**Hand-over note, visit to a contract screening laboratory**

They fill and copy 96-well plates all day. They run their machines themselves and pay for every repair. They want a benchtop pipettor that serves all 96 wells at once through disposable tips.

- **Dosing:** 5 to 300 µl a channel, adjustable in steps of 0.1 µl. A full 300 µl draw takes 5 s at most.
- **Plates:** ANSI/SLAS footprint, 127.76 x 85.48 mm, with 8 x 12 wells at 9 mm. Plates are up to 44 mm tall and weigh up to 1 kg filled. They must slide in under fitted tips.
- **Tips:** they come in magazines of 96. The carrying edges are 119 mm across and the body between them is 110 mm. The tips' rims stand 10 mm above the edges' underside, and the tips hang 60 mm below their rims. The operator changes a magazine by hand, with no more than 60 N.
- **Room:** 300 mm wide, 560 mm deep and 600 mm high, without leads and anything that lies loose beside it. Mass up to 25 kg; they move it between benches.
- **Safety:** IEC 61010-1. No more than 150 N on a trapped finger. The emergency stop must be free to lie where the operator wants it, and nothing may move while it is unplugged.
- **Supply and control:** 115 or 230 V. It runs stored methods at the machine, or commands over RS-232 or Ethernet.
- **Surroundings:** buffer spills, and wiping with ethanol.
- **Repair:** their own technician must be able to replace one leaking channel with hand tools, without scrapping its neighbours.

We expect 150 a year. It is a mid-priced instrument: cost counts, but downtime costs them more.

The maker is an instrument builder with its own machining and assembly. It has the usual suppliers for mouldings, castings, forgings, extrusions, sheet metal, printed parts, rubber, glass and electronics.

The designer's answer:

## What 96 channels ask for

Small forces add up. A greased piston seal drags with about 1 N and takes up to 3 N to break loose, so 96 of them need 288 N from rest. I rate the plunger drive at 400 N. Sealing each tip with about 7 N takes 700 N, which a hand must produce with 60 N. A full plate and the tray weigh about 23 N; I rate that drive at 70 N.

The head stands still. One plate moves all 96 plungers, and a tray lifts the microplate to the tips.

| Choice | Taken | Alternative | Why it loses |
|---|---|---|---|
| Barrel bore | 2.5 mm: 61.1 mm stroke, 0.049 µl per 0.01 mm step | 4 mm | 0.126 µl a step |
| | | 3.3 mm | 5 µl is 0.58 mm of stroke, so a 0.02 mm error costs 3.4 %, against 2.0 % |
| | | 1.8 mm | 118 mm stroke; barrels and travel each grow by 57 mm, and the tower passes 600 mm |
| What meets the plate | Tray rises | Head descends | Plunger motor, screw and barrels ride along, and their leads flex |
| Tip seal | Rims pressed on a flat pad | Cones pushed into the tips | At an assumed 20 N each, 1.9 kN, and a stripper as well |
| Plunger screw | 12 x 2 ball screw | Tr12 x 3 lead screw | 400 N takes about 0.53 N m, nearly all of a 0.55 N m motor |

## One channel, 9 mm wide

A 5 mm glass barrel stands in a stainless cup of 8 mm, which leaves 1 mm between cups. An O-ring in the cup seals the barrel's foot. A silicone cushion on the barrels' tops holds each down with about 6 N, twice what a piston seal takes to break loose.

Each plunger is a 1.5 mm stainless rod with a PTFE tip. Two ribs guide the tip and a 1.5 x 0.6 O-ring between them seals. The tip is swaged into four grooves, so it holds by its form. The plunger heads float sideways in their plate, so 96 rods need not match 96 bores exactly.

## Drawing hard, closing gently

The gap over the head opens to 70 mm, which is room for a finger if it stands open. The plunger motor therefore gets two currents, set by resistors and not by software:

- Upward, 1.15 A gives 0.32 N m: 2π x 0.32 / 0.002 x 0.89 = 890 N, for a rated 400 N and peaks of 800 N.
- Downward, 0.38 A gives 0.105 N m, or about 300 N. Drive and seals use about 160 N of it, and the moving parts' weight adds about 16 N, which leaves some 156 N for a finger.

That is 6 N too much, so guards close the gap as well. The front guard and two side guards rise 72.5 mm over the head, 2 mm past the underside of the drawn plunger plate. The sides are 3 mm walls in the 7 mm between plunger plate and handle arms, 2 mm clear of each. The widest opening left is 8 mm, behind the plunger plate, and the standard test finger is 12 mm thick.

Upward, the screw heads on the plunger arm run toward the upper edge of the tower's slot. They stop 29 mm under it, and a finger needs 25 mm (ISO 13854). An edge 21 mm lower would leave 8 mm, with up to 890 N behind it.

The tray runs on a Tr12 x 3 lead screw. Its lead angle is 5°, against a friction angle near 9°, so the tray stays up without power. Lifting 70 N takes about 0.09 N m before drag; the motor, held to 0.66 A, gives about 0.16 N m at the 600 rpm of full speed. Downward, resistors hold it to 0.44 A. With 0.66 A, screw and weight could press with 156 + 23 = 179 N where the tray's bracket closes to 3 mm over the slot's lower edge; with 0.44 A it is 156 x 0.44 / 0.66 + 23 = 127 N. About 0.11 N m is left at full speed, and lowering takes less than the 0.07 N m of lifting a full plate.

Both axes share two size 15 rails and use the same carriage, drive block and end support. The plunger load acts 142 mm ahead of its screw. Blocks 76 mm apart take 890 x 142 / 76 / 2 = 830 N each, against a rating of 4.61 kN. Preloaded pairs of 8 x 22 angular contact bearings take the screws' thrust.

## Sealing 96 tips by hand

The magazine slides on to a carrier with its rims 5 mm under the pad. Raising the handle lifts the carrier through a crank and a link on each side. At first contact the carrier rises 5.7 mm per radian. Even with the full 700 N there, the grip needs (700 x 0.0057 + 0.9) / 0.195 = 25 N; the 0.9 N m is pivot friction, which keeps an empty handle from dropping.

The crank stops 12° past centre and locks. Nine disc springs on each lift rod set about 350 N a side and take up differences between magazines and pads. The force closes within the head and doesn't load the tower.

If one 19 x 5 mm arm takes all 60 N against its stop pin, 164 mm from the hand, it sees 60 x 164 / 301 = 33 MPa there.

## Pieces for 150 machines a year

| Pieces | Material | Process | What it asks of the shape |
|---|---|---|---|
| Foot | A356 | Sand cast, milled, powder coated | 2° draft, one milled seat for the frame |
| Frame, carriages, tray, head plates, side guards | 6061 | Milled, anodised | Flat plates, corners a cutter can reach |
| Plungers, 14,400 a year | 304 | Headed from wire, grooves rolled | Head no larger than 3.4 x 1 mm |
| Outlet sleeves; plunger tips | 316; PTFE | Turned | All features round one axis |
| Handle arms, links | 304 | Laser cut, then milled or ground | Flat profiles |
| Pivot screws, link pins, lift rods | 420 | Turned | Shoulders set the running gaps |
| Bushes; thrust washers | Phosphor bronze | Turned; laser cut | Plain rings and flanges |
| Pad, cushions | Silicone | Laser cut | Constant thickness |
| Front and rear cover | ABS V0 | Pressure formed, trimmed | 3.5 mm wall, draft, round corners |
| Cover posts; front guard | ABS; polycarbonate | Turned; milled | Simple stock shapes |
| Grip, seam strips, carrying handles, bezel, keys | PA12 | Powder printed | No tool, so undercuts are free |
| Shelf, panel, brackets, shutter, shield, flags | 5052 | Laser cut, bent where needed | Straight bends |
| Controller, two driver boards, key board | FR4 | Placed, soldered | One layout for both drivers |

I buy the motors, rails, screws, bearings, O-rings, disc springs, glass tube, 24 V 108 W supply, display, switches and stop station.

## Leads, spills and the stop

Motors, switches and boards all sit on the fixed frame, so no lead flexes with an axis. The stop station hangs on its own cable. Its closed contact holds in a relay, a power transistor and the drivers' enable; unplugging it opens all three.

Strips behind the covers' seam carry a gutter that leads spills down past the boards. A shutter and a shield ride on the two axes and close the tower's slot above the plungers' arm and behind the plate.

## Building it and mending a channel

Rails, carriages and drives go on the upright, then the ribs, foot, supply, boards and front cover. The head is built on a clean bench and hung on two pins. Carrier, handle, tray, rear cover and carrying handles follow.

For repair, handle and carrier come off, then four flange screws and four screws at the plunger plate free the head, and one lead unplugs behind it. Twelve keeper screws release the plungers. With the plunger plate off, eight retainer screws release the barrels. Each lifts out singly. For the O-ring under one, the side guards and the upper plate come off too, with eight more screws.

## Check against the brief

- 5 to 300 µl in 0.1 µl steps: met, 0.049 µl a full step. There is no encoder; each machine is calibrated by weighing.
- Full draw in 5 s: met, 61.1 / 15 = 4.1 s.
- Plate footprint: met, with a 128.3 x 86 mm nest. Payload of 1 kg: met, 23 N with the tray against the drive's 70 N.
- 44 mm plate under 60 mm tips: met, with 23 mm to spare when the tray is at its lowest and the handle open. Such a plate meets the carrier when the tips are still 4 mm above the tray's floor.
- Magazine: met, 0.5 mm of play a side. Hand force: met, about 25 N.
- Size: met, 269 x 504 x 538 mm with the handle out.
- Mass: 22 kg estimated, to be weighed. IEC 61010-1 asks the two printed carrying handles to bear four times that, about 430 N each; their strength has yet to be worked out and tested.
- Finger force: not shown above the tray, where the screw's 156 N less the empty tray's 13 N leave 143 N before drag. That is close to 150 N and rests on assumed screw friction: the stall force must be measured with a greased screw, and the tray's upward current cut if it is too high. At the slot's lower edge: met by estimate, to be tested, with 127 N. Over the head, where about 156 N could press, the guards let no finger in. At the slot's upper edge, 29 mm stay free. Seals and drive together can need more than the downward 300 N from rest, so the higher current lingers for the first 0.3 mm of a down stroke. That start, with dry seals, is the least certain point: their force after standing must be measured, and the current's lag lengthened if 0.3 mm is too short. The plunger axis also has no stall detection, so the firmware must check its step count at the home switch.
- Stop: met. Without power the tray's screw locks itself, and about 96 N of seal drag hold the plungers' 16 N. IEC 61010-1: to be tested.
- 115 or 230 V: met, the supply takes either. Stored methods, RS-232 and Ethernet: the hardware is there; the firmware isn't part of this design.
- Spills: not met yet under the tray's bracket. Ethanol: to be tested. With the plungers drawn, the slot is open under their arm, so the side guards reach back to 1.5 mm from the tower and keep splashes out there. Right behind the plate, the tray's shield closes the slot up to the tower's chin; a 4 mm slit is left when the tray is at its lowest. At its highest, the shield stops 4 mm under the plunger arm, and the head's lead hangs beside it. The slot is then open for 96 mm under the tray's bracket, where splashes can still reach the rails; a roll-up strip under the bracket has to close it, and isn't in the model yet.
- Single-channel repair: met.
- All-day use: not shown; the piston seals and the tray's bronze nut need a life test.
- Mid price: not costed. Parts and assembly must be priced, and a channel's repair timed, before release.

design.py (build123d, millimetres) builds the pieces and their assembly, and ends with product, the parts list, where each made piece names the folder of its shop programs. Its other words: bodies: what moves as one, the first standing still; joins: how the copies of a body hold; joints: a tree, each at 0 in the pose drawn; holds_by: the pair that keeps a setting, or hand, or load; stops: copies that meet at the end of a range; loops: pins that close a linkage; couples: gears, screws, belts and cables; cables: drawn only; order: each copy with the way it comes from, and how far; show: about six seconds of the product at work; beside: lies by the product; carries: the load of its use; yearly: how many are made in a year; spec: the ratings, loads, sizes and flows of such a product; drives: what moves each axis; tools: tool points with their payload; unit: two parts of one bought reducer or screw. Part 1 of 4:

FILE: design.py
"""Benchtop 96-channel pipettor for disposable tips, 5 to 300 ul a channel.

x runs from the head to the back of the tower and z up; the origin lies on the bench under the middle
of the channel grid. The operator's right is -y.
"""
from functools import cache
from itertools import accumulate, pairwise
from math import acos, atan2, cos, degrees, hypot, radians, sin, sqrt, tan

from build123d import *


SIDES = RIGHT, LEFT = -1, 1
UP, DOWN, FRONT, REAR = (0, 0, 1), (0, 0, -1), (-1, 0, 0), (1, 0, 0)

# ---------------------------------------------------------------- standard sizes
PITCH = {2.5: 0.45, 3: 0.5, 4: 0.7, 5: 0.8, 6: 1}
CLEARANCE = {3: 3.4, 4: 4.5, 5: 5.5, 6: 6.6}
COUNTERBORE = {3: 6.2, 4: 7.8, 5: 9.5, 6: 11.5}
CAP_HEAD = {2.5: 4.5, 3: 5.5, 4: 7, 5: 8.5, 6: 10}  # ISO 4762
BUTTON_HEAD = {3: 5.7, 4: 7.6, 5: 9.5}  # ISO 7380
SUNK_HEAD = 2.24  # ISO 10642, in diameters
HEX_KEY = {2.5: 2, 3: 2.5, 4: 3, 5: 4, 6: 5}
LEAD_IN, DRILL_POINT = 0.4, 0.3
DOWEL = (4, 12)  # ISO 2338
PRESS_BORE = 3.97  # a stock undersize reamer, where nothing but the fit holds a dowel

# ---------------------------------------------------------------- axes
TRAY_RANGE, PLUNGER_RANGE = (-8, 85), (-2, 64)
LEADS = (3, 2)  # tray, plunger: the plungers' full step is 0.01 mm, or 0.049 ul
SCREW_X, SCREW_D = 142, 12
CARRIAGE_Z = (40, 295)  # tray, plunger
DRIVE_Z, SUPPORT_Z, MOTOR_LENGTH = (63, 324), (255, 489), 41
OVERTRAVEL, BUFFER = 1, (10, 3)

# ---------------------------------------------------------------- channels
CHANNEL_PITCH, ROWS, COLUMNS = 9, 8, 12  # ANSI/SLAS 4 microplate
CHANNELS = [((i - (ROWS - 1) / 2) * CHANNEL_PITCH, (j - (COLUMNS - 1) / 2) * CHANNEL_PITCH) for i in range(ROWS) for j in range(COLUMNS)]
BORE, BARREL_D, BARREL_LENGTH, BARREL_CHAMFER = 2.5, 5, 92, 0.3  # 300 ul in 61.1 mm
BARREL_NOSE = (4.2, 0.7)  # a 30 degree cone at either end, which enters the O-ring's hole before it spreads it
BARREL_SEAT, SEAT_DEPTH, SEAT_MOUTH = 5.2, 4.5, 5.8
# Each sleeve's cup has a closed groove. Its O-ring lies flat in it, 2.9 % smaller round than it is free, and fills it to 70 %;
# the barrel stretches the ring's bore by 4 % and squeezes its cord by 20 % (ISO 3601-2)
BARREL_SEAL, GLAND, GLAND_LIP = (4.8, 1), (6.6, 1.4), 1
SLEEVE_D, SLEEVE_BORE, SLEEVE_CUP, SLEEVE_FLOOR, SLEEVE_STEM, SLEEVE_CHAMFER = 2.8, 1.2, 8, 1.1, 7.2, 0.3
CUSHION, CUSHION_R, CUSHION_PLAY, CUSHION_HOLE = (69.5, 107.5, 2), 4.5, 0.5, 3.2  # 30 Shore A
CUSHION_ROOM = 0.8  # the barrels' cushion rides on their tops, and bulges into this gap over its recess's floor
CUSHION_RELIEF = 5.5  # the plungers' cushion bulges into these holes between the heads
BARREL_SQUEEZE = 0.6  # about 6 N hold each barrel on its cup's floor, twice what a seal takes to break loose
ROD_D, PLUNGER_HEAD, PLUNGER_LENGTH, ROD_POINT = 1.5, (3.4, 1), 109, (1.2, 0.4)
# Each tip is slipped on and swaged in a warm die, so that four lips of it fill the grooves behind the rod's barbs. They hold by their form:
# 9.3 N, the most that a channel gets, shear them with 1 MPa and press their flanks with 3.7 MPa
BARB, BARBS_Z = (1.2, 0.5), (1, 2, 3, 4)  # a groove's root and width; their places above the rod's end
PLUNGER_HOLE = 2.85  # it lets a fitted seal through untouched
HEAD_SEAT = (3.9, 0.6)  # the heads float 0.25 sideways, and a cushion presses each on its seat with 3.5 N
TIP_D, TIP_LENGTH, TIP_SOCKET, TIP_NOSE = 2.4, 8, 5, (1.9, 0.4)
TIP_RIB = (BORE - 0.05, 2.4, 2.6)  # two ribs guide the tip: diameter, their end and its run-out above the nose
# Between its ribs each tip carries a greased O-ring, squeezed by 20 % in a groove that it fills to 74 %. It drags with 1 N, and takes up to 3 N to break loose
PLUNGER_SEAL, TIP_GROOVE = (1.5, 0.6), (1.55, 1, 1.8)  # root, from and to above the nose
PAD, PAD_HOLE = (76, 110, 3), 2.3  # stretched over the sleeves

# ---------------------------------------------------------------- head
HEAD_X, HEAD_HALF, SIDE_T = (-44, 42), 68, 11
BASE_Z, BASE_T, BASE_FRONT = 203, 9.5, -48.5
SIDE_Z, UPPER_T = (BASE_Z + BASE_T, 301.5), 6
HEAD_TOP = SIDE_Z[1] + UPPER_T
SIDE_Y = HEAD_HALF - SIDE_T / 2
COMB_HALF, COMB_T = HEAD_HALF - SIDE_T - 0.2, 10  # the upper plate reaches down between the side plates and guides the barrels
RETAINER_HALF, RETAINER_T = 54, 5
RETAINER_SCREWS = [(s * 37.5, k * CHANNEL_PITCH) for s in SIDES for k in (-5, -2, 2, 5)]
FLANGE_T, FLANGE_HALF, FLANGE_Z, FLANGE_R, FLANGE_Y = 6.5, 79, (216, 297), 4, 73.5
FLANGE_SCREWS = [(s * FLANGE_Y, z) for s in SIDES for z in (240, 290.5)]
FLANGE_DOWEL_Z, LOCATING_SLOT = 263, (6, DOWEL[0] + 0.05)  # the head hangs in a hole and a slot of the mount plate
BASE_SCREWS_X, UPPER_SCREWS_X, HEAD_DOWEL_X = (-14, 35), (-23, 23), 11
GUARD_T, GUARD_SCREWS_Z = 6, (225, 293.5)
SPARE_HOLES = [(14, 263), (30.5, 263)]  # right side only
LABEL_RECESS = (-5.5, 288, 56, 11, 0.8)  # left side only: x, z, length, height, depth
MOUNT_T, MOUNT_SCREWS_Z = 6.5, (226, 287)
MOUNT_X = HEAD_X[1] + MOUNT_T
PLATE_X, PLATE_HALF, PLATE_Z, PLATE_T, KEEPER_T = (-43, 41), 62, 314, 12.5, 6.5
KEEPER_SCREWS = [(x, k * 28.75) for x in (-40, 38) for k in range(-2, 3)] + [(-1, s * 57.5) for s in SIDES]
TONGUE = (61, 30, 7)  # its end, half width, thickness
TONGUE_SCREWS = [(44.5, y) for y in (-24, -8, 8, 24)]
LUG_X, LUG_Y, LUG_T, LUG_R, LUG_ROOM = 35.5, (9, 19), 5, 4.5, 5  # two lugs of the arm bear on the plate ahead of the tongue's screws
SLEEVE_Z = SIDE_Z[0] - SEAT_DEPTH
BARREL_Z = SLEEVE_Z + SLEEVE_FLOOR
CUSHION_Z = BARREL_Z + BARREL_LENGTH - BARREL_SQUEEZE
PLUNGER_Z = PLATE_Z + PLATE_T - HEAD_SEAT[1]
TIP_Z = PLUNGER_Z - PLUNGER_LENGTH + TIP_SOCKET - TIP_LENGTH
# The guards close the gap over the head, past the underside of the drawn plunger plate. The side ones stand between that plate and the handle's arms
GUARD_TOP = PLATE_Z + PLUNGER_RANGE[1] + 2
SIDE_GUARD_Y, SIDE_GUARD_END, SIDE_GUARD_FOOT = (55, 64, 67), 47.5, 2.5  # edge of the foot, wall; the wall's end at the tower; the foot's thickness
SIDE_GUARD_SCREWS = [(x, s * 59.5) for x in (-34, 34) for s in SIDES]

# ---------------------------------------------------------------- tip clamp
PIVOT_Z, CRANK, LIFT_PIN_Z = 256, (-22, 12.5), 233.5  # crank pin from the pivot: x, z
BAR_T, ARM_W, ARM_LENGTH, CRANK_R = 5, 19, 186, 7
LINK_W, LINK_T, LINK_KNEE, LINK_BEND = 12.5, 4.8, (CRANK[0], 2), 5.5  # knee from the lift pin
BUSH_WALL, BUSH_FLANGE, RUNNING_FIT = 1, (11, 0.8), 0.03
PIVOT_D, PIVOT_HEAD, PIVOT_SOCKET, PIVOT_FLANGE, ARM_GAP = 8, (10.5, 4), (4, 2.5), (13, 0.6), 1
PIVOT_BUSH = (PIVOT_D + 0.05, PIVOT_D + 2 * BUSH_WALL + 0.05, BAR_T - 0.5)  # it ends short of the arm's inner face
SHOULDER_LENGTH = ARM_GAP + BAR_T + PIVOT_FLANGE[1]
# Two disc springs in a pocket of the side plate press each arm, through a greased bronze washer and the flange of its bush, on to the screw's head with 320 N.
# They go flat 0.4 mm further in and slack 0.5 mm further out, so plate that is 0.25 off its thickness still leaves 180 to 440 N
PIVOT_SPRING_H, THRUST_WASHER = 0.8, (8.2, 18, 0.5)
SPRING_POCKET = (16.5, 2 * PIVOT_SPRING_H + THRUST_WASHER[2] - ARM_GAP)
PIVOT_SEAT, PIVOT_THREAD, PIVOT_RELIEF = 5, (6, 6), (4.7, 1.5)  # the shoulder is let into the side plate
PIN_D, PIN_HEAD, PIN_SLOT, PIN_TURN = 7, (8.5, 2.4), (1.2, 1.2), 55
PIN_SEAT, PIN_THREAD, PIN_RELIEF = 1, (5, 4), (3.9, 1.2)  # the shoulder is let into arm or rod
PIN_SHOULDER = PIN_SEAT + BUSH_FLANGE[1] + LINK_T + 0.2
LINK_BUSH = (PIN_D + 0.05, PIN_D + 2 * BUSH_WALL + 0.05, LINK_T)  # its bore closes a little as it is pressed in
ARM_Y = HEAD_HALF + ARM_GAP
LINK_Y = ARM_Y + BAR_T + BUSH_FLANGE[1]
STOP_PIN_X, HANDLE_SWING = -31, 72.7  # 12 degrees past centre, the link lies on the pivot screw's head
GRIP_X, GRIP_BOW, GRIP_HALF, GRIP_H, GRIP_SCREW_X = (-192, -173), 12.5, 81, 25, -180
GRIP_SEAM = (0.8, 0.4)  # along the middle of its hollow side: width, depth
LIFT_ROD_D, LIFT_ROD_Y, ROD_FLAT_Z, ROD_TOP = 11, 75.5, 226.5, 239
ROD_HEAD, ROD_HEAD_Z = 13, 223.5  # it reaches down into the guide block
GUIDE_X, GUIDE_Z, GUIDE_SCREWS = (-40, 35), (201.5, 227), [(-25, 218.5), (25, 218.5)]
CLAMP_HALF, BOSS_R = 77, 10.5
CARRIER_X, CARRIER_Z = (-40, 47), (175, 193)
MOUTH, LEDGE = (38, 55.5), (41, 60, 8)  # for a tip magazine that stands 10 high on the ledges: rear, half width, depth
ENTRY = (4, 4 * tan(radians(30)))  # lead-in of mouth, walls and ledges
DETENT, CLAMP_LIFT = (15, 188.7), 6.5
# The carrier hangs on a stack of disc springs on each rod. They are fitted at 304 N a side and give 350 N when locked on a magazine,
# so they set the seal's force and take up the sizes of pad and magazine; flat, 2 mm further, they give 500 N
DISC_SPRING, DISCS, DISC_FITTED, DISC_ROOM = (8.2, 16, 0.6, 1.05), 9, 7.4, 16.5  # DIN 2093 B 16: bore, outside, thickness, free height
SPRING_WASHER, ROD_SPIGOT, ROD_THREAD = (5.3, 15, 1), (8, 14), 10.5
STACK_Z = CARRIER_Z[1] - ROD_SPIGOT[1]
# A magnet in the right arm works a Hall switch in the side plate over the last 5 degrees, well past centre
MAGNET, MAGNET_R, CLAMP_SENSOR, SENSOR_WALL = (4, 2), 33, (6, 6), 1.5
CLAMP_SENSOR_AT = (-MAGNET_R * cos(radians(HANDLE_SWING)), PIVOT_Z + MAGNET_R * sin(radians(HANDLE_SWING)))
SENSOR_SOCKET, SOCKET_X, SOCKET_Z, SENSOR_LEAD_Z, SENSOR_LEAD_HOLE = (6, 4.5, 12), 38, 262, 252, (8, 10)
SENSOR_LEAD_Y = SIDE_T - HEAD_HALF + SENSOR_SOCKET[1] / 2

# ---------------------------------------------------------------- tray
TRAY_X, TRAY_HALF, TRAY_Z, FLOOR_Z, FLOOR_T = (-52.5, 44.5), 78.5, (61, 79.5), 75.5, 5.5
NEST, NEST_R = (86, 128.3), 1.6  # ANSI/SLAS 1 footprint, 85.48 x 127.76
NOTCH_HALF, NOTCH_X, TRAY_SLOT = 66, -37.5, (69, 4)
TRAY_HOLLOW = (-35.5, 75.5)
TRAY_HOLES = [(19, s * 36) for s in SIDES]
FORK_X, FORK_Y, FORK_BAR_X, FORK_R = 4, (60, 75), 36, 6.5  # the fork lies under the tray's rims, behind and beside the slots
TRAY_SCREWS, TRAY_SCREW_SINK = [(25, s * 69) for s in SIDES], 4.2
LEVELLING_SCREWS, LEVELLING_LENGTH = [(x + k * 15, y) for x, y in TRAY_SCREWS for k in SIDES], 8
FORK_Z, FORK_TOP = 56, FLOOR_Z - FLOOR_T
BACKSTOP_X, BACKSTOP_TOP, BACKSTOP_SCREWS = (NEST[0] / 2, 52.5), 87, [(48.5, s * 23) for s in SIDES]
BACKSTOP_LEAD_IN = (2, 2 / tan(radians(30)))
STEP_X, STEP_TOP, BLOCK_X = 54, 77, 59
SHIELD_Z, SHIELD_SCREWS, SHIELD_STANDOFF = (89.5, 205), [(k * 28, 110) for k in (-1, 0, 1)] + [(s * 32, 152) for s in SIDES], 10  # raised, it ends 4 under the plunger arm
ARM_HALF, WEB_T, WEB_Z = 41, 12, (1, 49)  # web's height on its carriage
ARM_SCREWS, WEB_SCREW_SINK = [(s * 32, z) for s in SIDES for z in (8, 42)], 5.5
PLUNGER_ARM_X, PLUNGER_ARM_Z = 41.3, (311, 329)
SHUTTER_X, SHUTTER_HALF, SHUTTER_H, SHUTTER_NECK, SHUTTER_SCREWS = (47.6, 60), 46, 101, 8, [(50.6, s * 34) for s in SIDES]

# ---------------------------------------------------------------- frame and drives
SEAT_Z, UPRIGHT_X, UPRIGHT_TOP, DADO = 20, (100, 112), 505, 2
RIB_Y = (60, 72)
RIB_OUTLINE = [(76, SEAT_Z), (210, SEAT_Z), (210, 130), (182, 200), (182, 400), (155, 500), (76, 500), (76, FLANGE_Z[1]), (MOUNT_X, FLANGE_Z[1]), (MOUNT_X, FLANGE_Z[0]), (76, FLANGE_Z[0])]
RIB_MID = sum(RIB_Y) / 2
UPRIGHT_MID = sum(UPRIGHT_X) / 2
RIB_SCREWS_Z = (62, 146, 246, 410, 486)
DRIVER_WAY = (447, 463, 4.5)  # a groove in each rib, through which the bezel's lower screws are reached from behind
FOOT_BOLTS = [(x, s * RIB_MID) for s in SIDES for x in (86, 145, 200)]
FOOT_DOWELS = [(UPRIGHT_MID, s * 46) for s in SIDES]
RAIL, RAIL_Y, RAIL_Z, RAIL_PITCH, RAIL_END, RAIL_GROOVE = (15, 10, 460), 32, 24, 40, 10, 2  # miniature size 15
RAIL_HOLES = [RAIL_END + k * RAIL_PITCH for k in range(12)]
RAIL_BLOCK, RAIL_BLOCK_H, RAIL_BLOCK_HOLES, RAIL_SINK = (32, 26.7, 42.1), 16, (25, 20), 4.5
RAIL_X = UPRIGHT_X[0] + RAIL_GROOVE
CARRIAGE, BLOCKS_Z = (12, 48.5, 120), (22, 98)  # thickness, half width, height
CARRIAGE_X = RAIL_X - RAIL_BLOCK_H - CARRIAGE[0]
WEB_SCREW_X = CARRIAGE_X - WEB_T + WEB_SCREW_SINK
BLOCK_SCREWS = [(s * RAIL_Y + i * RAIL_BLOCK_HOLES[0] / 2, z + j * RAIL_BLOCK_HOLES[1] / 2) for s in SIDES for z in BLOCKS_Z for i in SIDES for j in SIDES]
BRACKET_HALF, BRACKET_Z, BRACKET_KEY, BRACKET_END = 15, (100, 120), 2, 21
BRACKET_SCREWS = [(s * 8, z) for s in SIDES for z in (105, 115)]
NUT_D, NUT_LENGTH, NUT_FLANGE, NUT_PCD = 20, 28, (37, 24, 5), 29
NUT_FLOAT = 0.6  # the nut finds its screw's axis, and is then tightened in place
NUT_SCREWS = [(NUT_PCD / 2 * cos(radians(a)), NUT_PCD / 2 * sin(radians(a))) for a in (30, 150, 210, 330)]
DRIVE_KEY, DRIVE_HALF, DRIVE_H, DRIVE_BACK = 1.5, 30, 58, 29
DRIVE_FRONT = UPRIGHT_X[1] - DRIVE_KEY - SCREW_X
DRIVE_SCREWS, DRIVE_GRIP = [(s * 21, z) for s in SIDES for z in (25, 47)], 16
MOTOR_SIDE, MOTOR_HOLES, MOTOR_PILOT, MOTOR_SHAFT, MOTOR_FLANGE = 56.4, 47.14, 38.1, (6.35, 21), 5  # NEMA 23
MOTOR_SCREWS = [(i * MOTOR_HOLES / 2, j * MOTOR_HOLES / 2) for i in SIDES for j in SIDES]
THRUST_BEARING, END_BEARING = (8, 22, 7), (6, 19, 6)
CAP, CAP_SPIGOT, CAP_BORE, CAP_GAP = (36, 4), 2.2, 17.5, 0.7  # the cap bears on the bearings alone, even on a pair that is 0.5 short
CAP_SCREWS = [(i * 12.5, j * 12.5) for i in SIDES for j in SIDES]
SHOULDER_Z = DRIVE_H + CAP_GAP - CAP_SPIGOT  # of the screw, over the motor's face
THRUST_Z = SHOULDER_Z - 2 * THRUST_BEARING[2]
CHAMBER_D, THROAT_D, ACCESS = 30, 19.5, (34, 20)
COUPLING, COUPLING_Z, SCREW_END = (20, 26), 8.5, (6, 23, 35)
COUPLING_SCREWS = [(3, 6, z) for z in (4, COUPLING[1] - 4)]
SUPPORT_T, SUPPORT_EAR, SUPPORT_R, SUPPORT_SCREW_Y, END_BEARING_Z = 10, 12, 14, 21, 0.5
FLAG_X, FLAG_H, FLAG_REACH, FLAG_SCREWS_X = (114, 135), 10, 55, (118, 125)
SENSOR_X, SENSOR, SENSOR_SCREWS = 134.25, (26, 13, 6.4), 19
SENSORS_Z = [z + sum(BRACKET_Z) / 2 + end + way * FLAG_H / 2 for z, ends in zip(CARRIAGE_Z, (TRAY_RANGE, PLUNGER_RANGE)) for end, way in zip(ends, SIDES)]
WINDOWS_Z = [(z + BRACKET_Z[0] + low - OVERTRAVEL - BUFFER[1], z + BRACKET_Z[1] + high + OVERTRAVEL + BUFFER[1]) for z, (low, high) in zip(CARRIAGE_Z, (TRAY_RANGE, PLUNGER_RANGE))]
POST_Y, POSTS_Z, POST_D, POST_FOOT, GLUE_LINE = 54.3, (42, 422), 10, (18, 3), 0.18

# ---------------------------------------------------------------- electrics
SHEET_T, SHEET_R, CLINCH_HOLE, BUTTON_HOLE = 1.5, 1.5, 5.4, 16.2
SHELF_X, SHELF_HALF, SHELF_Z, SHELF_TAB = 176, 54, (48, 388), (152, 26)
SHELF_SCREWS = [(160, 72), (160, 362)]
SUPPLY, SUPPLY_Z, SUPPLY_HOLES = (129, 97, 30), 211, (105, 77)
SUPPLY_WASHER = (3.2, 7, 0.5)  # a screw may enter the supply by 2 mm at most
EARTH_STUD, PANEL_STUD, LOCK_WASHER = (43, 128), (30, 143), (4.3, 8, 0.5)
STUD_LENGTH, EARTH_RING_T, EARTH_BARREL_R, EARTH_NUT = 16, 0.8, 2.2, (4, 7, 3.2)
# On each stud the incoming earth lies between two toothed washers under a nut of its own (IEC 61010-1); the onward one follows, with a washer and a second nut
EARTH_RINGS_Z = (LOCK_WASHER[2], 2 * LOCK_WASHER[2] + EARTH_RING_T + EARTH_NUT[2])
BACK_X, BACK_T, BACK_HALF, BACK_Z = 234, 3, 44, (78, 300)
BACK_POSTS = [(s * 33, z) for s in SIDES for z in (97, 281)]
INLET_Z, INLET_CUT, INLET_SCREWS = 116, (47.5, 27.5), 40  # IEC 60320 C14
STOP_SOCKET_Z, STOP_SOCKET_D, STOP_SOCKET_SCREWS = 215, 17.5, 21.4  # size 11 circular connector
SOCKETS = {"network": (160, 18, 16, 27), "stage": (183, 28, 11, 33.3), "serial": (246, 20, 11, 25)}  # z, cut-out, screws apart: RJ45, DA-15, DE-9
VENTS_Z, VENT = (262, 268, 274, 280), (48, 3.2)
BOARD_T, STANDOFF = 1.6, 6
BOARD_Y = -RIB_Y[1] - STANDOFF
CONTROLLER, CONTROLLER_AT, DRIVER, DRIVERS_AT, BOARD_MARGIN = (90, 120), (133, 318), (38, 56), [(162, 207), (121, 207)], 4
CONTROLLER_PLUGS = {  # along its edge from the board's middle
    "top": {"panel": -29, "plunger far": -13.5, "plunger home": 5.5, "tray far": 17, "tray home": 29},
    "rear": {"serial": 41, "stop": 28, "stage": 10, "network": -10, "supply": -38},
    "bottom": {"plunger drive": -12, "tray drive": 25},
    "front": {"left button": -12, "clamp": -26, "right button": -40}}
MOTOR_PLUG, LOOM_Y, INNER_LOOM_Y, MOTOR_LOOM_Y = -3, -83, -51, -44
SADDLES = [(x + MOTOR_PLUG, z) for (x, _), z in zip(DRIVERS_AT, (120, 205))] + [
    (CONTROLLER_AT[0] + CONTROLLER_PLUGS["top"][name], z) for name, z in (("tray home", 205), ("tray home", 300), ("tray far", 300), ("plunger far", 435))]
PANEL_SADDLES = [(86, 469.5), (CONTROLLER_AT[0] + CONTROLLER_PLUGS["top"]["panel"], 396)]  # outside the right rib
PANEL_LEAD_Y, PANEL_LEAD_JOG = -77, (445, 420)
CABLE_SLOTS = [(142, 163, 58, 12), (142, 386, 56, 11), (67, 257, 13, 26)]  # x, z, length, height
BUTTON_BRACKET_X, BUTTON_BRACKET = (72, 96), (102, 56, 88, 21)  # its reach, height, its screws' x and half pitch

# ---------------------------------------------------------------- control panel
BEZEL_HALF, BEZEL_H, BEZEL_T, BEZEL_WALL = 80, 84.5, 7, 2.5
BEZEL_SCREWS = [(s * 71.5, v) for s in SIDES for v in (10, 64)]
BEZEL_WASHER = (3.2, 7, 0.8)  # rubber: it takes up the formed wall's scatter
VIEW, VIEW_V = (77, 25.2), 47
LCD, LCD_HOLES, LCD_FRAME, LCD_W = (98, 60), (93, 55), (96.8, 39.5, 7.6), -3.4  # 20 x 4 module
KEY, KEY_PROUD, KEY_BRIM, KEY_GAP = (18, 11), 2, 1.5, 0.5
KEYS = [(u, 11, 0) for u in (-45, -15, 15, 45)] + [(s * 57, 45, 90) for s in SIDES]  # across, up, turned
KEY_BOARD, KEY_BOARD_V, KEY_BOARD_W = (128, 57), 35, -10
SWITCH_H, SWITCH_BODY, SWITCH_STEM, KEY_SOCKET, KEY_TRAVEL = 7, (6, 6, 3.5), 3.5, 2, 0.3
LCD_PLUG_U = -20
KEY_BOARD_PLUGS = {"panel": (56, 35.5), "display": (LCD_PLUG_U, 57)}
SIDE_PLUG = (8.3, 2.4)  # the panel's lead leaves a JST PH side-entry header, outboard of shutter and carriage: the plug's end from the pins, its middle over the board
KEY_BOARD_SCREWS = [(s * u, v) for s in SIDES for u, v in ((30, 10), (58, 26), (58, 59))]

# ---------------------------------------------------------------- foot, carrying handles, stop box
FOOT_Z, RIM_Z, RIM_R, TOE_X, TOE_Y, TOE_R = 2, 12, 2, -43, 96, 7
FOOT_OUTLINE = [(-36, 120), (10, 127), (68, 132.5), (127, 134.5), (175, 132.5), (210, 126), (242, 113), (267, 94), (286, 67), (296, 33), (299, 0)]
DECK_OUTLINE = [(66, 109), (76, 111), (90, 113), (127, 114), (160, 110), (190, 102), (220, 89), (245, 72), (265, 49), (277, 24), (281, 0)]
SEAT_X, SEAT_HALF, SEAT_R = (69, 217), 76, 10.5
RUBBER_FOOT, RUBBER_FEET = (16, FOOT_Z), [(x, s * y) for x, y in ((-26, 109), (245, 85)) for s in SIDES]
HANDLE_FACE = [(68.5, 126), (135, 122.5), (201, 102)]
HANDLE_BACK, HANDLE_WALL, HANDLE_BAR_Z = 82, 3, 133
HANDLE_POCKET = [(78, 85), (194, 98), (194, 132), (78, 133)]
HANDLE_SCREWS = [(87, 113), (179, 117)]
STOP_BOX, STOP_BOX_AT, STOP_BOX_TURN, LID_Z, GLAND_Z = (71, 69, 52), (-44, -236.5), 43, 36, 20
STOP_BUTTON_Y, STOP_TRAVEL, GLAND_LENGTH = 4.5, 3.5, 25
LEGEND_RECESS = (17.5, 25.5, 0.5)  # across the lid, open to one edge: half width, its closed end, depth

# ---------------------------------------------------------------- tower skin
WALL, INSIDE_R = 3.5, 2  # formed wall of both covers
DRAFT = 2
SEAM_GAP = 1.2
# Strips bonded inside the front cover lap under the rear one and line the two up. A gutter behind the seam leads spills down, past the boards
STRIP_X, STRIP_T, GUTTER, LAP_LEAD_IN = (-13.5, 9), 3.4, (3, 1.4), 1.2
STRIP_BOND, LAP_GAP = 0.28, 0.35  # to the front and the rear cover: they take up the formed walls' scatter
UPPER_STRIP_Z, LOWER_STRIP_Z = (155.5, 520), (30, 80)  # over and under the carrying handles
SCARF, SCARF_GAP = (100, 500), 0.6  # y, z: the crown's strip overhangs the upper ones like a shingle, with room for their lengths to stray
# height, x of the seam, half width, x of the back, fullness of the front
TOWER_ROWS = [(10, 111.5, 111.5, 280, 4), (280, 109, 116.5, 256, 3), (550, 92, 103, 195, 3)]
NOSE_X, BACK_FULLNESS = 46, 2.1
RUN_ON = 28  # each half's skin runs on past the seam, to be trimmed
CROWN_X, CROWN_Z, CROWN_R, CROWN_ACROSS = 92, 538, 320, 560
HOOD_X, HOOD_ACROSS = 60, 600  # the flatter arch behind the bezel: where its ridge meets the dome, and its radius
FACE_X, LOWER_FACE_X, CHIN_Z, POD_HALF, FACE_R = 49, 63, 202, 80, 2
BROW_X, BROW_Z, BROW_LEAN, BROW_COVE = 39.5, 451, 5, 10
SLOT_HALF, SLOT_Z, SLOT_R = 43, (30, 425), 3.5  # its upper edge leaves a finger 29 over the drawn plunger arm's screws
CHIN_SLOT_X = 59  # ahead of this the chin stays whole; the tray's shield passes behind it
WINDOW_HALF, WINDOW_Z = 73.2, (214, 299)  # where the ribs reach the head
BAY_X, BAY_HALF, BAY_Z = 238, 44, (82, 296)  # recess round the connector panel
BAY_RIM, BAY_R, REAR_HOLE, BEZEL_HOLE = 5, 6, 5.2, 4.2
MOUTH_R = 5.5  # of the recesses in the back
REAR_SCREWS = [(42, 378, 16, 219.5), (38, 56, 12, 259.5)]  # y, z, the dimple's diameter, x of its floor
DECK_Z, DECK_SLOPE = 21, 4.5  # the foot's top under the tower's face, and its rise to the rear
DECK = Plane((LOWER_FACE_X, 0, DECK_Z), x_dir=(cos(radians(DECK_SLOPE)), 0, sin(radians(DECK_SLOPE))), z_dir=(-sin(radians(DECK_SLOPE)), 0, cos(radians(DECK_SLOPE))))
COVER_LIFT = 0.6
PANEL = Plane((BROW_X, 0, BROW_Z), x_dir=(0, -1, 0), z_dir=(-cos(radians(BROW_LEAN)), 0, sin(radians(BROW_LEAN))))  # the brow's face, seen by the operator
PANEL_WINDOW = (132, 72, 42)  # width, height, middle
HANDLE_OUTLINE = [(71.5, 78), (201, 91), (201, 154), (71.5, 154)]  # x, z
HANDLE_R, HANDLE_GAP = 8, 1
BUTTON_Y, BUTTON_Z, BUTTON_SIZE, BUTTON_X, BUTTON_GAP, BUTTON_R = 90, 229.5, (18, 24), 53.5, 0.8, 2.2


# ================================================================ features that many pieces share
def span(x, y, z, mode=Mode.ADD):
    """A block between two values on each axis."""
    with Locations(((x[0] + x[1]) / 2, (y[0] + y[1]) / 2, (z[0] + z[1]) / 2)):
        Box(abs(x[1] - x[0]), abs(y[1] - y[0]), abs(z[1] - z[0]), mode=mode)


def both(half):
    return -half, half


def out(side):
    return 0, side, 0


def facing(way, points):
    """Places at the points, with their z pointing that way."""
    return [Plane(p, z_dir=way).location for p in points]


def turned(*profile):
    """A solid of revolution about z, from (diameter, z) pairs."""
    points = [Vector(d / 2, 0, z) for d, z in profile]
    return Solid.revolve(Face(Wire.make_polygon([p for p, q in pairwise([*points, points[0]]) if (p - q).length > 1e-6])), 360, Axis.Z)


def hole(*steps):
    """Cuts a hole of (diameter, depth) steps at each current place."""
    add(turned((0, 0), *((d, -depth) for d, depth in steps), (0, -steps[-1][1])), mode=Mode.SUBTRACT)


def drilled(d, depth):
    hole((d, 0), (d, depth))


def counterbored(size, depth, sink):
    hole((COUNTERBORE[size], 0), (COUNTERBORE[size], sink), (CLEARANCE[size], sink), (CLEARANCE[size], depth))


def countersunk(size, depth):
    mouth, d = SUNK_HEAD * size, CLEARANCE[size]
    hole((mouth, 0), (d, (mouth - d) / 2), (d, depth))


def tapped(size, depth):
    """A blind thread, with its drilled hole two pitches deeper."""
    core, floor = size - PITCH[size], depth + 2 * PITCH[size]
    hole((size, 0), (size, depth), (core, depth), (core, floor), (0, floor + DRILL_POINT * core))


def reamed(d, depth, blind=False):
    """A fitting hole with its lead-in."""
    drill = round(d - 0.2, 1)
    pilot = [(drill, depth), (drill, depth + 0.6), (0, depth + 0.6 + DRILL_POINT * drill)] if blind else []
    hole((d + 2 * LEAD_IN, 0), (d, LEAD_IN), (d, depth), *pilot)


def shoulder_seat(d, deep, size, depth, lead_in=0.0):
    """A through thread behind the seat that a screw's shoulder is let into."""
    hole((d + 2 * lead_in, 0), (d, lead_in), (d, deep), (size, deep), (size, depth))


def round_off(sketch, points, radius):
    fillet([sketch.vertices().sort_by_distance(p)[0] for p in points], radius)


def angle_section(leg_x, leg_y):
    """A bent sheet's section: its outside corner on the origin, its legs along x and y either way."""
    i, j = leg_x / abs(leg_x) * SHEET_T, leg_y / abs(leg_y) * SHEET_T
    with BuildSketch() as section:
        Polygon((0, 0), (leg_x, 0), (leg_x, j), (i, j), (i, leg_y), (0, leg_y), align=None)
        round_off(section, [(i, j)], SHEET_R)
        round_off(section, [(0, 0)], SHEET_R + SHEET_T)
    return section.sketch


def corner_holes(size):
    return [(i * (size[0] / 2 - BOARD_MARGIN), j * (size[1] / 2 - BOARD_MARGIN)) for i in SIDES for j in SIDES]


STANDOFFS = [(x + u, z + v) for (x, z), size in ((CONTROLLER_AT, CONTROLLER), *((at, DRIVER) for at in DRIVERS_AT)) for u, v in corner_holes(size)]
SUPPLY_SCREWS = [(i * SUPPLY_HOLES[1] / 2, SUPPLY_Z + j * SUPPLY_HOLES[0] / 2) for i in SIDES for j in SIDES]
COVER_POSTS = [(s * y, z, floor_x) for y, z, _, floor_x in REAR_SCREWS for s in SIDES]
SHELF_NUTS = BACK_POSTS + [post[:2] for post in COVER_POSTS]
SOCKET_SCREWS = [(s * apart / 2, z) for z, _, _, apart in SOCKETS.values() for s in SIDES] + [(i * STOP_SOCKET_SCREWS / 2, STOP_SOCKET_Z + j * STOP_SOCKET_SCREWS / 2) for i in SIDES for j in SIDES]
LCD_SCREWS = [(i * LCD_HOLES[0] / 2, VIEW_V + j * LCD_HOLES[1] / 2) for i in SIDES for j in SIDES]


# ================================================================ covers and foot
def tower_curve(row, way, inset=0.0, run_on=RUN_ON):
    """Points of a level section from seam to seam, round the front (way -1) or the back (way 1)."""
    z, seam, half, back, front_fullness = row
    deep, n = (seam - NOSE_X, front_fullness) if way < 0 else (back - seam, BACK_FULLNESS)
    lean = tan(radians(DRAFT))

    def spot(angle):
        r = (abs(cos(angle)) ** n + abs(sin(angle)) ** n) ** (-1 / n)
        u = deep * r * cos(angle)
        return Vector(seam + way * u, (half - lean * u) * r * sin(angle), z)

    side = []
    for degrees_round in (0, 12, 24, 34, 44, 53, 62, 71, 80, 89.9):
        a = radians(degrees_round)
        along = (spot(a + 1e-4) - spot(a - 1e-4)).normalized()
        side.append(spot(a) - Vector(way * along.Y, -way * along.X, 0) * inset)
    if run_on:
        side += [side[-1] + Vector(-way, lean, 0) * run_on * k for k in (0.45, 1)]
    return [Vector(p.X, -p.Y, z) for p in side[:0:-1]] + side


def tower_loft(way, inset):
    sections = []
    for row in TOWER_ROWS:
        points = tower_curve(row, way, inset, RUN_ON + inset)
        steps = [0, *accumulate((b - a).length for a, b in pairwise(tower_curve(TOWER_ROWS[1], way)))]
        sections.append(Wire([Edge.make_spline(points, parameters=steps), Edge.make_line(points[-1], points[0])]))
    return Solid.make_loft(sections)


def above_crown(way, inset):
    """All that lies over the tower's domed top."""
    r, top, lean, turn = CROWN_R - inset, CROWN_Z - inset, radians(DRAFT), radians(35 if way > 0 else 14)
    on_arc = lambda a: (CROWN_X + way * r * sin(a), top - r * (1 - cos(a)))
    start, end = on_arc(lean), on_arc(turn)
    far = (start[0] - way * 70, start[1] + 70 * tan(lean))
    with BuildPart() as sky:
        with BuildSketch(Plane.XZ):
            with BuildLine():
                ThreePointArc(start, on_arc((lean + turn) / 2), end)
                Polyline(end, (end[0], top + 60), (far[0], top + 60), far, start)
            make_face()
        revolve(axis=Axis((0, 0, CROWN_Z - CROWN_ACROSS), (1, 0, 0)), revolution_arc=40)
    return sky.part.rotate(Axis((0, 0, CROWN_Z - CROWN_ACROSS), (1, 0, 0)), -20)


def above_hood(inset):
    """All that lies over the arch behind the bezel, which runs into the dome along a shallow curved crease."""
    ridge = CROWN_Z - CROWN_R + sqrt(CROWN_R**2 - (CROWN_X - HOOD_X) ** 2)
    with BuildPart() as sky:
        span((0, 2 * CROWN_X), both(140), (ridge - 40, CROWN_Z + 70))
        with BuildSketch(Plane((HOOD_X, 0, ridge), x_dir=(0, 1, 0), z_dir=(cos(radians(DRAFT)), 0, sin(radians(DRAFT))))):
            with Locations((0, -HOOD_ACROSS)):
                Circle(HOOD_ACROSS - inset)
        extrude(amount=200, both=True, mode=Mode.SUBTRACT)
    return sky.part


def before_face(inset):
    """All that lies ahead of the tower's face: brow, cove, upper face, chin and lower face."""
    lean = tan(radians(BROW_LEAN))
    corners = [(LOWER_FACE_X, 0), (LOWER_FACE_X, CHIN_Z - 1), (FACE_X, CHIN_Z), (FACE_X, BROW_Z - 5), (BROW_X - lean, BROW_Z - 1), (BROW_X + 119 * lean, BROW_Z + 119)]
    with BuildPart() as air:
        with BuildSketch(Plane.XZ) as side:
            Polygon(*corners, (0, BROW_Z + 119), (0, 0), align=None)
            for k, radius in ((1, 3), (3, BROW_COVE)):
                fillet(side.vertices().sort_by_distance(corners[k])[0], radius)
            if inset:
                offset(amount=inset, kind=Kind.ARC)
        extrude(amount=140, both=True)
    return air.part


def pod(inset):
    """The raised middle of the face, between the cheeks."""
    half, lean = POD_HALF - inset, tan(radians(DRAFT))
    with BuildPart() as raised:
        with BuildSketch(Plane.XY.offset(CHIN_Z - 20)):
            Polygon((30, 0), (30, half - 20 * lean), (75, half + 25 * lean), (75, 0), align=None)
            mirror(about=Plane.XZ)
        extrude(amount=TOWER_ROWS[-1][0] - CHIN_Z + 19)
    return raised.part


def edges_where(part, test):
    return [edge for edge in part.edges() if test(edge.bounding_box())]


def inside_corner(box):
    """Whether an edge of the room inside the front cover lies round the face, or along the chin or the brow."""
    across = box.min.Z > 520 or (box.max.X < FACE_X + 5 and box.max.Z < CHIN_Z + 5) or (box.max.X < BROW_X + 4 and box.min.Z > BROW_Z)
    return box.max.X < LOWER_FACE_X + WALL + 0.1 and (abs(box.center().Y) > 70 or across)


def rear_pocket(y, z, width, height, floor_x, corner, inset):
    """A recess in the back with drafted walls, open to the rear."""
    deep = 50
    with BuildPart() as pocket:
        for x, grow in ((floor_x - inset, inset), (floor_x + deep, inset + (deep + inset) * tan(radians(DRAFT + 1)))):
            with BuildSketch(Plane.YZ.offset(x)):
                with Locations((y, z)):
                    if corner:
                        RectangleRounded(width + 2 * grow, height + 2 * grow, corner + grow)
                    else:
                        Circle(width / 2 + grow)
        loft()
        fillet(pocket.faces().sort_by(Axis.X)[0].edges(), (4 if corner else 2) + 0.92 * inset)
    return pocket.part


@cache
def skin(way, inset=0.0):
    """The outer body of the front (way -1) or rear (way 1) cover; with inset, the room inside."""
    with BuildPart() as body:
        add(tower_loft(way, inset))
        if way < 0:
            add(pod(inset))
            fillet(edges_where(body, lambda box: 300 < box.size.Z < 400 and 50 < box.center().X < 70), 3 + inset)
        add(above_crown(way, inset) & above_hood(inset) if way < 0 else above_crown(way, inset), mode=Mode.SUBTRACT)
        fillet(edges_where(body, lambda box: box.min.Z > 490 and (box.size.X > 10 if way > 0 else abs(box.center().Y) > 70)), INSIDE_R if inset else WALL)
        if way < 0:
            add(before_face(inset), mode=Mode.SUBTRACT)
            if inset:
                fillet(edges_where(body, inside_corner), INSIDE_R)
            else:
                fillet(edges_where(body, lambda box: box.max.X < LOWER_FACE_X + 0.1 and box.max.Z < BROW_Z - 0.9 and abs(box.center().Y) > 70), FACE_R)
        else:
            dimples = [rear_pocket(s * y, z, d, d, floor_x, 0, inset) for y, z, d, floor_x in REAR_SCREWS for s in SIDES]
            add([rear_pocket(0, sum(BAY_Z) / 2, 2 * BAY_HALF, BAY_Z[1] - BAY_Z[0], BAY_X, 8, inset), *dimples], mode=Mode.SUBTRACT)
            fillet([edge for back in body.faces() for mouth in back.inner_wires() for edge in mouth.edges()], MOUTH_R - inset)
    return body.part


def seam_points(way):
    return [(seam + way * SEAM_GAP / 2, z) for z, seam, *_ in TOWER_ROWS]


def handle_outline(grow=0.0):
    with BuildSketch() as outline:
        Polygon(*HANDLE_OUTLINE, align=None)
        fillet(outline.vertices(), HANDLE_R)
        if grow:
            offset(amount=grow)
    return outline.sketch


def cover_shell(way):
    """One formed half, trimmed at the seam and the foot and notched for the carrying handles."""
    with BuildPart() as shell:
        add(skin(way))
        add(skin(way, WALL), mode=Mode.SUBTRACT)
        low, middle, high = seam_points(way)
        with BuildSketch(Plane.XZ):
            with BuildLine():
                ThreePointArc(low, middle, high)
                Polyline(high, (high[0] - way * 80, high[1]), (low[0] - way * 80, low[1]), low)
            make_face()
        extrude(amount=140, both=True, mode=Mode.SUBTRACT)
        split(bisect_by=DECK.offset(COVER_LIFT))
        for s in SIDES:
            with BuildSketch(Plane.XZ.offset(s * RIB_Y[1])):
                add(handle_outline(HANDLE_GAP))
            extrude(amount=s * 70, mode=Mode.SUBTRACT)
    return shell.part


def panel_window():
    width, height, middle = PANEL_WINDOW
    with BuildSketch() as window:
        with Locations((0, BROW_Z + middle)):
            Rectangle(width, height)
        fillet(window.vertices().group_by(Axis.Y)[-1], 14)
        fillet(window.vertices().group_by(Axis.Y)[0], 4)
    return window.sketch


def make_front_cover():
    with BuildPart() as cover:
        add(cover_shell(-1))
        with BuildSketch(Plane.YZ):
            for half, (z0, z1) in ((SLOT_HALF, (sum(WINDOW_Z) / 2, SLOT_Z[1])), (WINDOW_HALF, WINDOW_Z)):
                with Locations((0, (z0 + z1) / 2)):
                    RectangleRounded(2 * half, z1 - z0, SLOT_R)
            with Locations([(s * BUTTON_Y, BUTTON_Z) for s in SIDES]):
                RectangleRounded(*(v + 2 * BUTTON_GAP for v in BUTTON_SIZE), BUTTON_R)
            add(panel_window())
            with Locations([(u, (PANEL * Pos(u, v)).position.Z) for u, v in BEZEL_SCREWS]):
                Circle(BEZEL_HOLE / 2)
        extrude(amount=80, mode=Mode.SUBTRACT)
        with BuildSketch(Plane.YZ.offset(CHIN_SLOT_X)):  # the tray's part of the slot
            with Locations((0, (SLOT_Z[0] + CHIN_Z + 8) / 2)):
                RectangleRounded(2 * SLOT_HALF, CHIN_Z + 8 - SLOT_Z[0], SLOT_R)
        extrude(amount=20, mode=Mode.SUBTRACT)
    return cover.part


def make_rear_cover():
    with BuildPart() as cover:
        add(cover_shell(1))
        with BuildSketch(Plane.YZ.offset(BAY_X + 1)):
            with Locations((0, sum(BAY_Z) / 2)):
                RectangleRounded(2 * (BAY_HALF - BAY_RIM), BAY_Z[1] - BAY_Z[0] - 2 * BAY_RIM, BAY_R)
        extrude(amount=-10, mode=Mode.SUBTRACT)
        for y, z, _, floor_x in REAR_SCREWS:
            with BuildSketch(Plane.YZ.offset(floor_x + 1)):
                with Locations([(s * y, z) for s in SIDES]):
                    Circle(REAR_HOLE / 2)
            extrude(amount=-10, mode=Mode.SUBTRACT)
    return cover.part


@cache
def tower_room(way, inset):
    """What lies this far inside the front (way -1) or rear (way 1) half of the tower, at the seam."""
    with BuildPart() as room:
        add(tower_loft(way, WALL + inset))
        add(above_crown(way, WALL + inset), mode=Mode.SUBTRACT)
        fillet(edges_where(room, lambda box: box.min.Z > 490 and box.size.X > 10), INSIDE_R)
    return room.part


def along_seam(front, rear):
    """A slab right across the tower, between two distances behind the seam."""
    edges = [[(seam + shift, z) for z, seam, *_ in TOWER_ROWS] for shift in (front, rear)]
    with BuildPart() as slab:
        with BuildSketch(Plane.XZ):
            with BuildLine():
                for edge in edges:
                    ThreePointArc(*edge)
                for k in (0, -1):
                    Line(edges[0][k], edges[1][k])
            make_face()
        extrude(amount=140, both=True)
    return slab.part


@cache
def seam_strip():
    """All round the seam: the bonded land, the gutter, and the land that the rear cover slides on to."""
    (front, rear), (wide, deep) = STRIP_X, GUTTER
    with BuildPart() as strip:
        for way, inset, between in ((-1, STRIP_BOND, (front, -wide / 2)), (-1, deep, both(wide / 2)), (1, LAP_GAP, (wide / 2, rear))):
            add(tower_room(way, inset) & along_seam(*between))
        chamfer(strip.faces().sort_by(Axis.X)[-1].edges().filter_by(lambda edge: edge.bounding_box().max.Z > LOWER_STRIP_Z[0]), LAP_LEAD_IN)
        add(tower_room(-1, STRIP_T), mode=Mode.SUBTRACT)
    return strip.part


def under_scarf(lift):
    """Both sides of the tower, up to a face that falls outward at 45 degrees."""
    y, z = SCARF
    with BuildPart() as sides:
        with BuildSketch(Plane.YZ):
            Polygon((y - 10, 0), (y + 20, 0), (y + 20, z + lift - 20), (y - 10, z + lift + 10), align=None)
            mirror(about=Plane.YZ)
        extrude(amount=BAY_X, dir=REAR)
    return sides.part


def make_crown_seam_strip():
    with BuildPart() as strip:
        add(seam_strip())
        add(under_scarf(SCARF_GAP), mode=Mode.SUBTRACT)
    return strip.part


def side_strip(side, between):
    with BuildPart() as strip:
        add(seam_strip())
        span((0, BAY_X), (0, side * FOOT_OUTLINE[0][1]), between, Mode.INTERSECT)
        add(under_scarf(0), mode=Mode.INTERSECT)
    return strip.part


def make_right_upper_seam_strip():
    return side_strip(RIGHT, UPPER_STRIP_Z)


def make_left_upper_seam_strip():
    return side_strip(LEFT, UPPER_STRIP_Z)


def make_right_lower_seam_strip():
    return side_strip(RIGHT, LOWER_STRIP_Z)


def make_left_lower_seam_strip():
    return side_strip(LEFT, LOWER_STRIP_Z)


def foot_ring(half, front_x, inset=0.0):
    """A closed outline from one half of it: round the back, and straight across the front."""
    side = [Vector(x - inset * (x - 100) / 200, y - inset * y / 130, 0) for x, y in half]
    back = Edge.make_spline(side + [Vector(p.X, -p.Y, 0) for p in side[-2::-1]], parameters=list(range(2 * len(side) - 1)))
    nose = Vector(front_x + inset, side[0].Y - (side[0].X - front_x) * 1.1, 0)
    corner = Edge.make_tangent_arc(side[0], -back.tangent_at(0), nose)
    return Wire([back, corner.mirror(Plane.XZ), Edge.make_line((nose.X, -nose.Y, 0), nose), corner])


@cache
def foot_body():
    """The foot as cast: a low rim, and a top that rises to the tower."""
    lean = tan(radians(DRAFT))
    rings = [Pos(0, 0, FOOT_Z) * foot_ring(FOOT_OUTLINE, TOE_X), Pos(0, 0, RIM_Z) * foot_ring(FOOT_OUTLINE, TOE_X, (RIM_Z - FOOT_Z) * lean),
             DECK * Pos(-LOWER_FACE_X, 0) * foot_ring(DECK_OUTLINE, LOWER_FACE_X - 3)]
    with BuildPart() as foot:
        add(Solid.make_loft(rings, ruled=True))
        fillet(edges_where(foot, lambda box: box.size.Z < 0.01 and abs(box.min.Z - RIM_Z) < 0.01), RIM_R)
        for z in (-2, 30):
            half, back = TOE_Y + z * lean, LOWER_FACE_X - 1.5 + z * lean
            with BuildSketch(Plane.XY.offset(z)) as bay:
                Polygon((back, 0), (back, half), (TOE_X + 5, half), (TOE_X - 4, half + 9), (TOE_X - 4, 0), align=None)
                round_off(bay, [(back, half), (TOE_X + 5, half)], TOE_R)
                mirror(about=Plane.XZ)
        loft(mode=Mode.SUBTRACT)
    return foot.part


def make_foot():
    with BuildPart() as foot:
        add(foot_body())
        with BuildSketch(Plane.XY.offset(SEAT_Z)):  # the frame's seat
            with Locations((sum(SEAT_X) / 2, 0)):
                RectangleRounded(SEAT_X[1] - SEAT_X[0], 2 * SEAT_HALF, SEAT_R)
        extrude(amount=30, mode=Mode.SUBTRACT)
        with Locations(facing(DOWN, [(x, y, FOOT_Z) for x, y in FOOT_BOLTS])):
            countersunk(6, SEAT_Z - FOOT_Z)
        with Locations([(x, y, SEAT_Z) for x, y in FOOT_DOWELS]):
            reamed(DOWEL[0], DOWEL[1] / 2, blind=True)
    return foot.part


def beyond_handle_face(inset):
    front, middle, rear = ((x, y - inset) for x, y in HANDLE_FACE)
    with BuildPart() as air:
        with BuildSketch():
            with BuildLine():
                ThreePointArc((front[0] - 1, front[1]), middle, (rear[0] + 1, rear[1]))
                Polyline((rear[0] + 1, rear[1]), (rear[0] + 1, 140), (front[0] - 1, 140), (front[0] - 1, front[1]))
            make_face()
        extrude(amount=170)
    return air.part

def hand_room(grow):
    """The pocket, and the room for the finger tips behind its bar."""
    back = HANDLE_BACK + HANDLE_WALL
    with BuildPart() as room:
        for y, shrink in ((back - grow, 3), (130, -0.5)):
            with BuildSketch(Plane.XZ.offset(-y)) as mouth:
                Polygon(*((x + i * shrink, z + j * shrink) for (x, z), i, j in zip(HANDLE_POCKET, (0.5, -3, -3, 0.5), (1.5, 1, 0, 0))), align=None)
                fillet(mouth.vertices(), 4)
                if grow:
                    offset(amount=grow)
        loft()
        with BuildSketch(Plane.XY.offset(HANDLE_BAR_Z - 4)) as hook:
            Polygon((84, back), (176, back), (176, 101), (135, 112), (84, 115), align=None)
            fillet(hook.vertices(), 4)
            if grow:
                offset(amount=grow)
        extrude(amount=19 + 2 * grow)
    return room.part


def carrying_handle():
    """The left one: a pocket with a bar to lift by, screwed to the rib."""
    front = HANDLE_FACE[0][0]
    with BuildPart() as hollow:  # between pocket and rim, open to the inside
        with BuildSketch(Plane.XZ.offset(-RIB_Y[1])):
            add(handle_outline(-HANDLE_WALL))
        extrude(amount=-60)
        add(beyond_handle_face(HANDLE_WALL), mode=Mode.SUBTRACT)
        add(hand_room(HANDLE_WALL), mode=Mode.SUBTRACT)
    with BuildPart() as handle:
        with BuildSketch(Plane.XZ.offset(-HANDLE_BACK)):
            add(handle_outline())
        extrude(amount=-50)
        span((front, front + 14), (110, 132), (HANDLE_BAR_Z, HANDLE_OUTLINE[-1][1]))
        add(beyond_handle_face(0), mode=Mode.SUBTRACT)
        add(hollow.part, mode=Mode.SUBTRACT)
        with BuildSketch(Plane.XZ.offset(-HANDLE_BACK - HANDLE_WALL)):
            with Locations(HANDLE_SCREWS):
                Circle(9)
        extrude(amount=HANDLE_BACK + HANDLE_WALL - RIB_Y[1])
        add(hand_room(0), mode=Mode.SUBTRACT)
        with Locations(facing(out(LEFT), [(x, HANDLE_BACK + HANDLE_WALL + 6, z) for x, z in HANDLE_SCREWS])):
            hole((12, 0), (12, 7), (5.8, 7), (5.8, 20))
    return handle.part


def make_left_carrying_handle():
    return carrying_handle()


def make_right_carrying_handle():
    return mirror(carrying_handle(), about=Plane.XZ)


def cover_post(face_x):
    """Bonded inside the front cover; it reaches back to the upright."""
    length = UPRIGHT_X[0] - face_x - WALL - GLUE_LINE
    with BuildPart() as post:
        add(turned((0, 0), (POST_FOOT[0], 0), POST_FOOT, (POST_D, POST_FOOT[1]), (POST_D, length - 0.5), (POST_D - 1, length), (0, length)))
        with Locations((0, 0, length)):
            hole((5, 0), (5, 11), (0, 11 + 5 * DRILL_POINT))
    return post.part


def make_lower_cover_post():
    return cover_post(LOWER_FACE_X)


def make_upper_cover_post():
    return cover_post(FACE_X)


# ================================================================ control panel
def key_outline(grow):
    with BuildSketch() as outline:
        SlotOverall(KEY[0] + 2 * grow, KEY[1] + 2 * grow)
    return outline.sketch


def make_bezel():
    inside = BEZEL_T - BEZEL_WALL
    shoulder = BEZEL_H - BEZEL_HALF**2 / (2 * CROWN_ACROSS)
    with BuildPart() as bezel:
        with BuildSketch() as outline:
            with BuildLine():
                ThreePointArc((-BEZEL_HALF, shoulder), (0, BEZEL_H), (BEZEL_HALF, shoulder))
                Polyline((BEZEL_HALF, shoulder), (BEZEL_HALF, 0), (-BEZEL_HALF, 0), (-BEZEL_HALF, shoulder))
            make_face()
            fillet(outline.vertices(), 3.5)
        extrude(amount=BEZEL_T)
        fillet(bezel.edges().group_by(Axis.Z)[-1], 1.5)
        with BuildSketch():
            add(outline.sketch)
            offset(amount=-BEZEL_WALL)
        extrude(amount=inside, mode=Mode.SUBTRACT)
        with BuildSketch(Plane.XY.offset(BEZEL_T)):
            with Locations((0, VIEW_V)):
                Ellipse(72, 27)
        extrude(amount=-0.5, mode=Mode.SUBTRACT)
        with BuildSketch():
            with Locations((0, VIEW_V)):
                RectangleRounded(*VIEW, 2)
            with Locations([Location((u, v), turn) for u, v, turn in KEYS]):
                add(key_outline(KEY_GAP))
        extrude(amount=BEZEL_T, mode=Mode.SUBTRACT)
        for points, d, end in ((BEZEL_SCREWS, 9, 0), (LCD_SCREWS, 4.8, LCD_W), (KEY_BOARD_SCREWS, 6, KEY_BOARD_W)):  # posts
            with BuildSketch(Plane.XY.offset(end)):
                with Locations(points):
                    Circle(d / 2)
            extrude(amount=inside - end)
        with Locations(facing(DOWN, [(u, v, 0) for u, v in BEZEL_SCREWS])):
            drilled(4, 5.4)
        for points, end in ((LCD_SCREWS, LCD_W), (KEY_BOARD_SCREWS, KEY_BOARD_W)):
            with Locations(facing(DOWN, [(u, v, end) for u, v in points])):
                drilled(1.7, 6.5)
    return bezel.part


def make_key():
    inside = BEZEL_T - BEZEL_WALL
    with BuildPart() as key:
        extrude(Plane.XY.offset(-KEY_GAP) * key_outline(0), amount=KEY_GAP + BEZEL_WALL + KEY_PROUD)
        fillet(key.edges().group_by(Axis.Z)[-1], 1.2)
        with BuildSketch(Plane.XY.offset(-KEY_GAP)):  # two lugs, clear of the bezel, keep it from being pulled off
            SlotOverall(KEY[0] + 2 * KEY_BRIM, KEY[1] - 4)
        extrude(amount=-1.2)
        stem = inside - KEY_BOARD_W - SWITCH_H + KEY_SOCKET  # it is pressed on to its switch
        Cylinder(3, stem, align=(Align.CENTER, Align.CENTER, Align.MAX))
        with Locations(facing(DOWN, [(0, 0, -stem)])):
            reamed(SWITCH_STEM - 0.1, KEY_SOCKET, blind=True)
    return key.part


def circuit_board(size, holes, d):
    with BuildPart() as board:
        with BuildSketch():
            RectangleRounded(*size, 2)
            with Locations(holes):
                Circle(d / 2, mode=Mode.SUBTRACT)
        extrude(amount=BOARD_T)
    return board.part


def make_key_board():
    return circuit_board(KEY_BOARD, [(u, v - KEY_BOARD_V) for u, v in KEY_BOARD_SCREWS], 2.7)


def make_controller_board():
    return circuit_board(CONTROLLER, corner_holes(CONTROLLER), 3.2)


def make_driver_board():
    """One layout serves both axes; its shunts and a divider set the current."""
    return circuit_board(DRIVER, corner_holes(DRIVER), 3.2)


# ================================================================ frame and drives
def make_upright():
    """Its origin lies in the middle of its front lower edge."""
    t, half, high = UPRIGHT_X[1] - UPRIGHT_X[0], RIB_Y[0] + DADO, UPRIGHT_TOP - SEAT_Z
    with BuildPart() as upright:
        span((0, t), both(half), (0, high))
        for s in SIDES:
            span((0, RAIL_GROOVE), (s * (RAIL_Y - RAIL[0] / 2 - 0.05), s * (RAIL_Y + RAIL[0] / 2 + 0.05)), (0, high), Mode.SUBTRACT)
        span((t - DRIVE_KEY, t), both(DRIVE_HALF + 0.05), (0, high), Mode.SUBTRACT)
        with BuildSketch(Plane.YZ):
            for low, top in WINDOWS_Z:
                with Locations((0, (low + top) / 2 - SEAT_Z)):
                    RectangleRounded(2 * BRACKET_HALF + 6, top - low, 4.5)
        extrude(amount=t, mode=Mode.SUBTRACT)
        for d, points in ((3, [(s * RAIL_Y, RAIL_Z + z) for s in SIDES for z in RAIL_HOLES]), (5, [(y, z0 + z) for z0 in DRIVE_Z for y, z in DRIVE_SCREWS]),
                          (4, [(s * SUPPORT_SCREW_Y, z + SUPPORT_T / 2) for z in SUPPORT_Z for s in SIDES]), (CLEARANCE[4], [(s * POST_Y, z) for s in SIDES for z in POSTS_Z])):
            with Locations(facing(FRONT, [(0, y, z - SEAT_Z) for y, z in points])):
                drilled(d, t)
        for s in SIDES:
            with Locations(facing(out(s), [(t / 2, s * half, z - SEAT_Z) for z in RIB_SCREWS_Z])):
                tapped(6, 12)
        with Locations(facing(DOWN, [(t / 2, y, 0) for _, y in FOOT_DOWELS])):
            reamed(DOWEL[0] + 0.2, DOWEL[1] / 2 + 1, blind=True)  # the dowels only lead the frame on to its bolts
    return upright.part
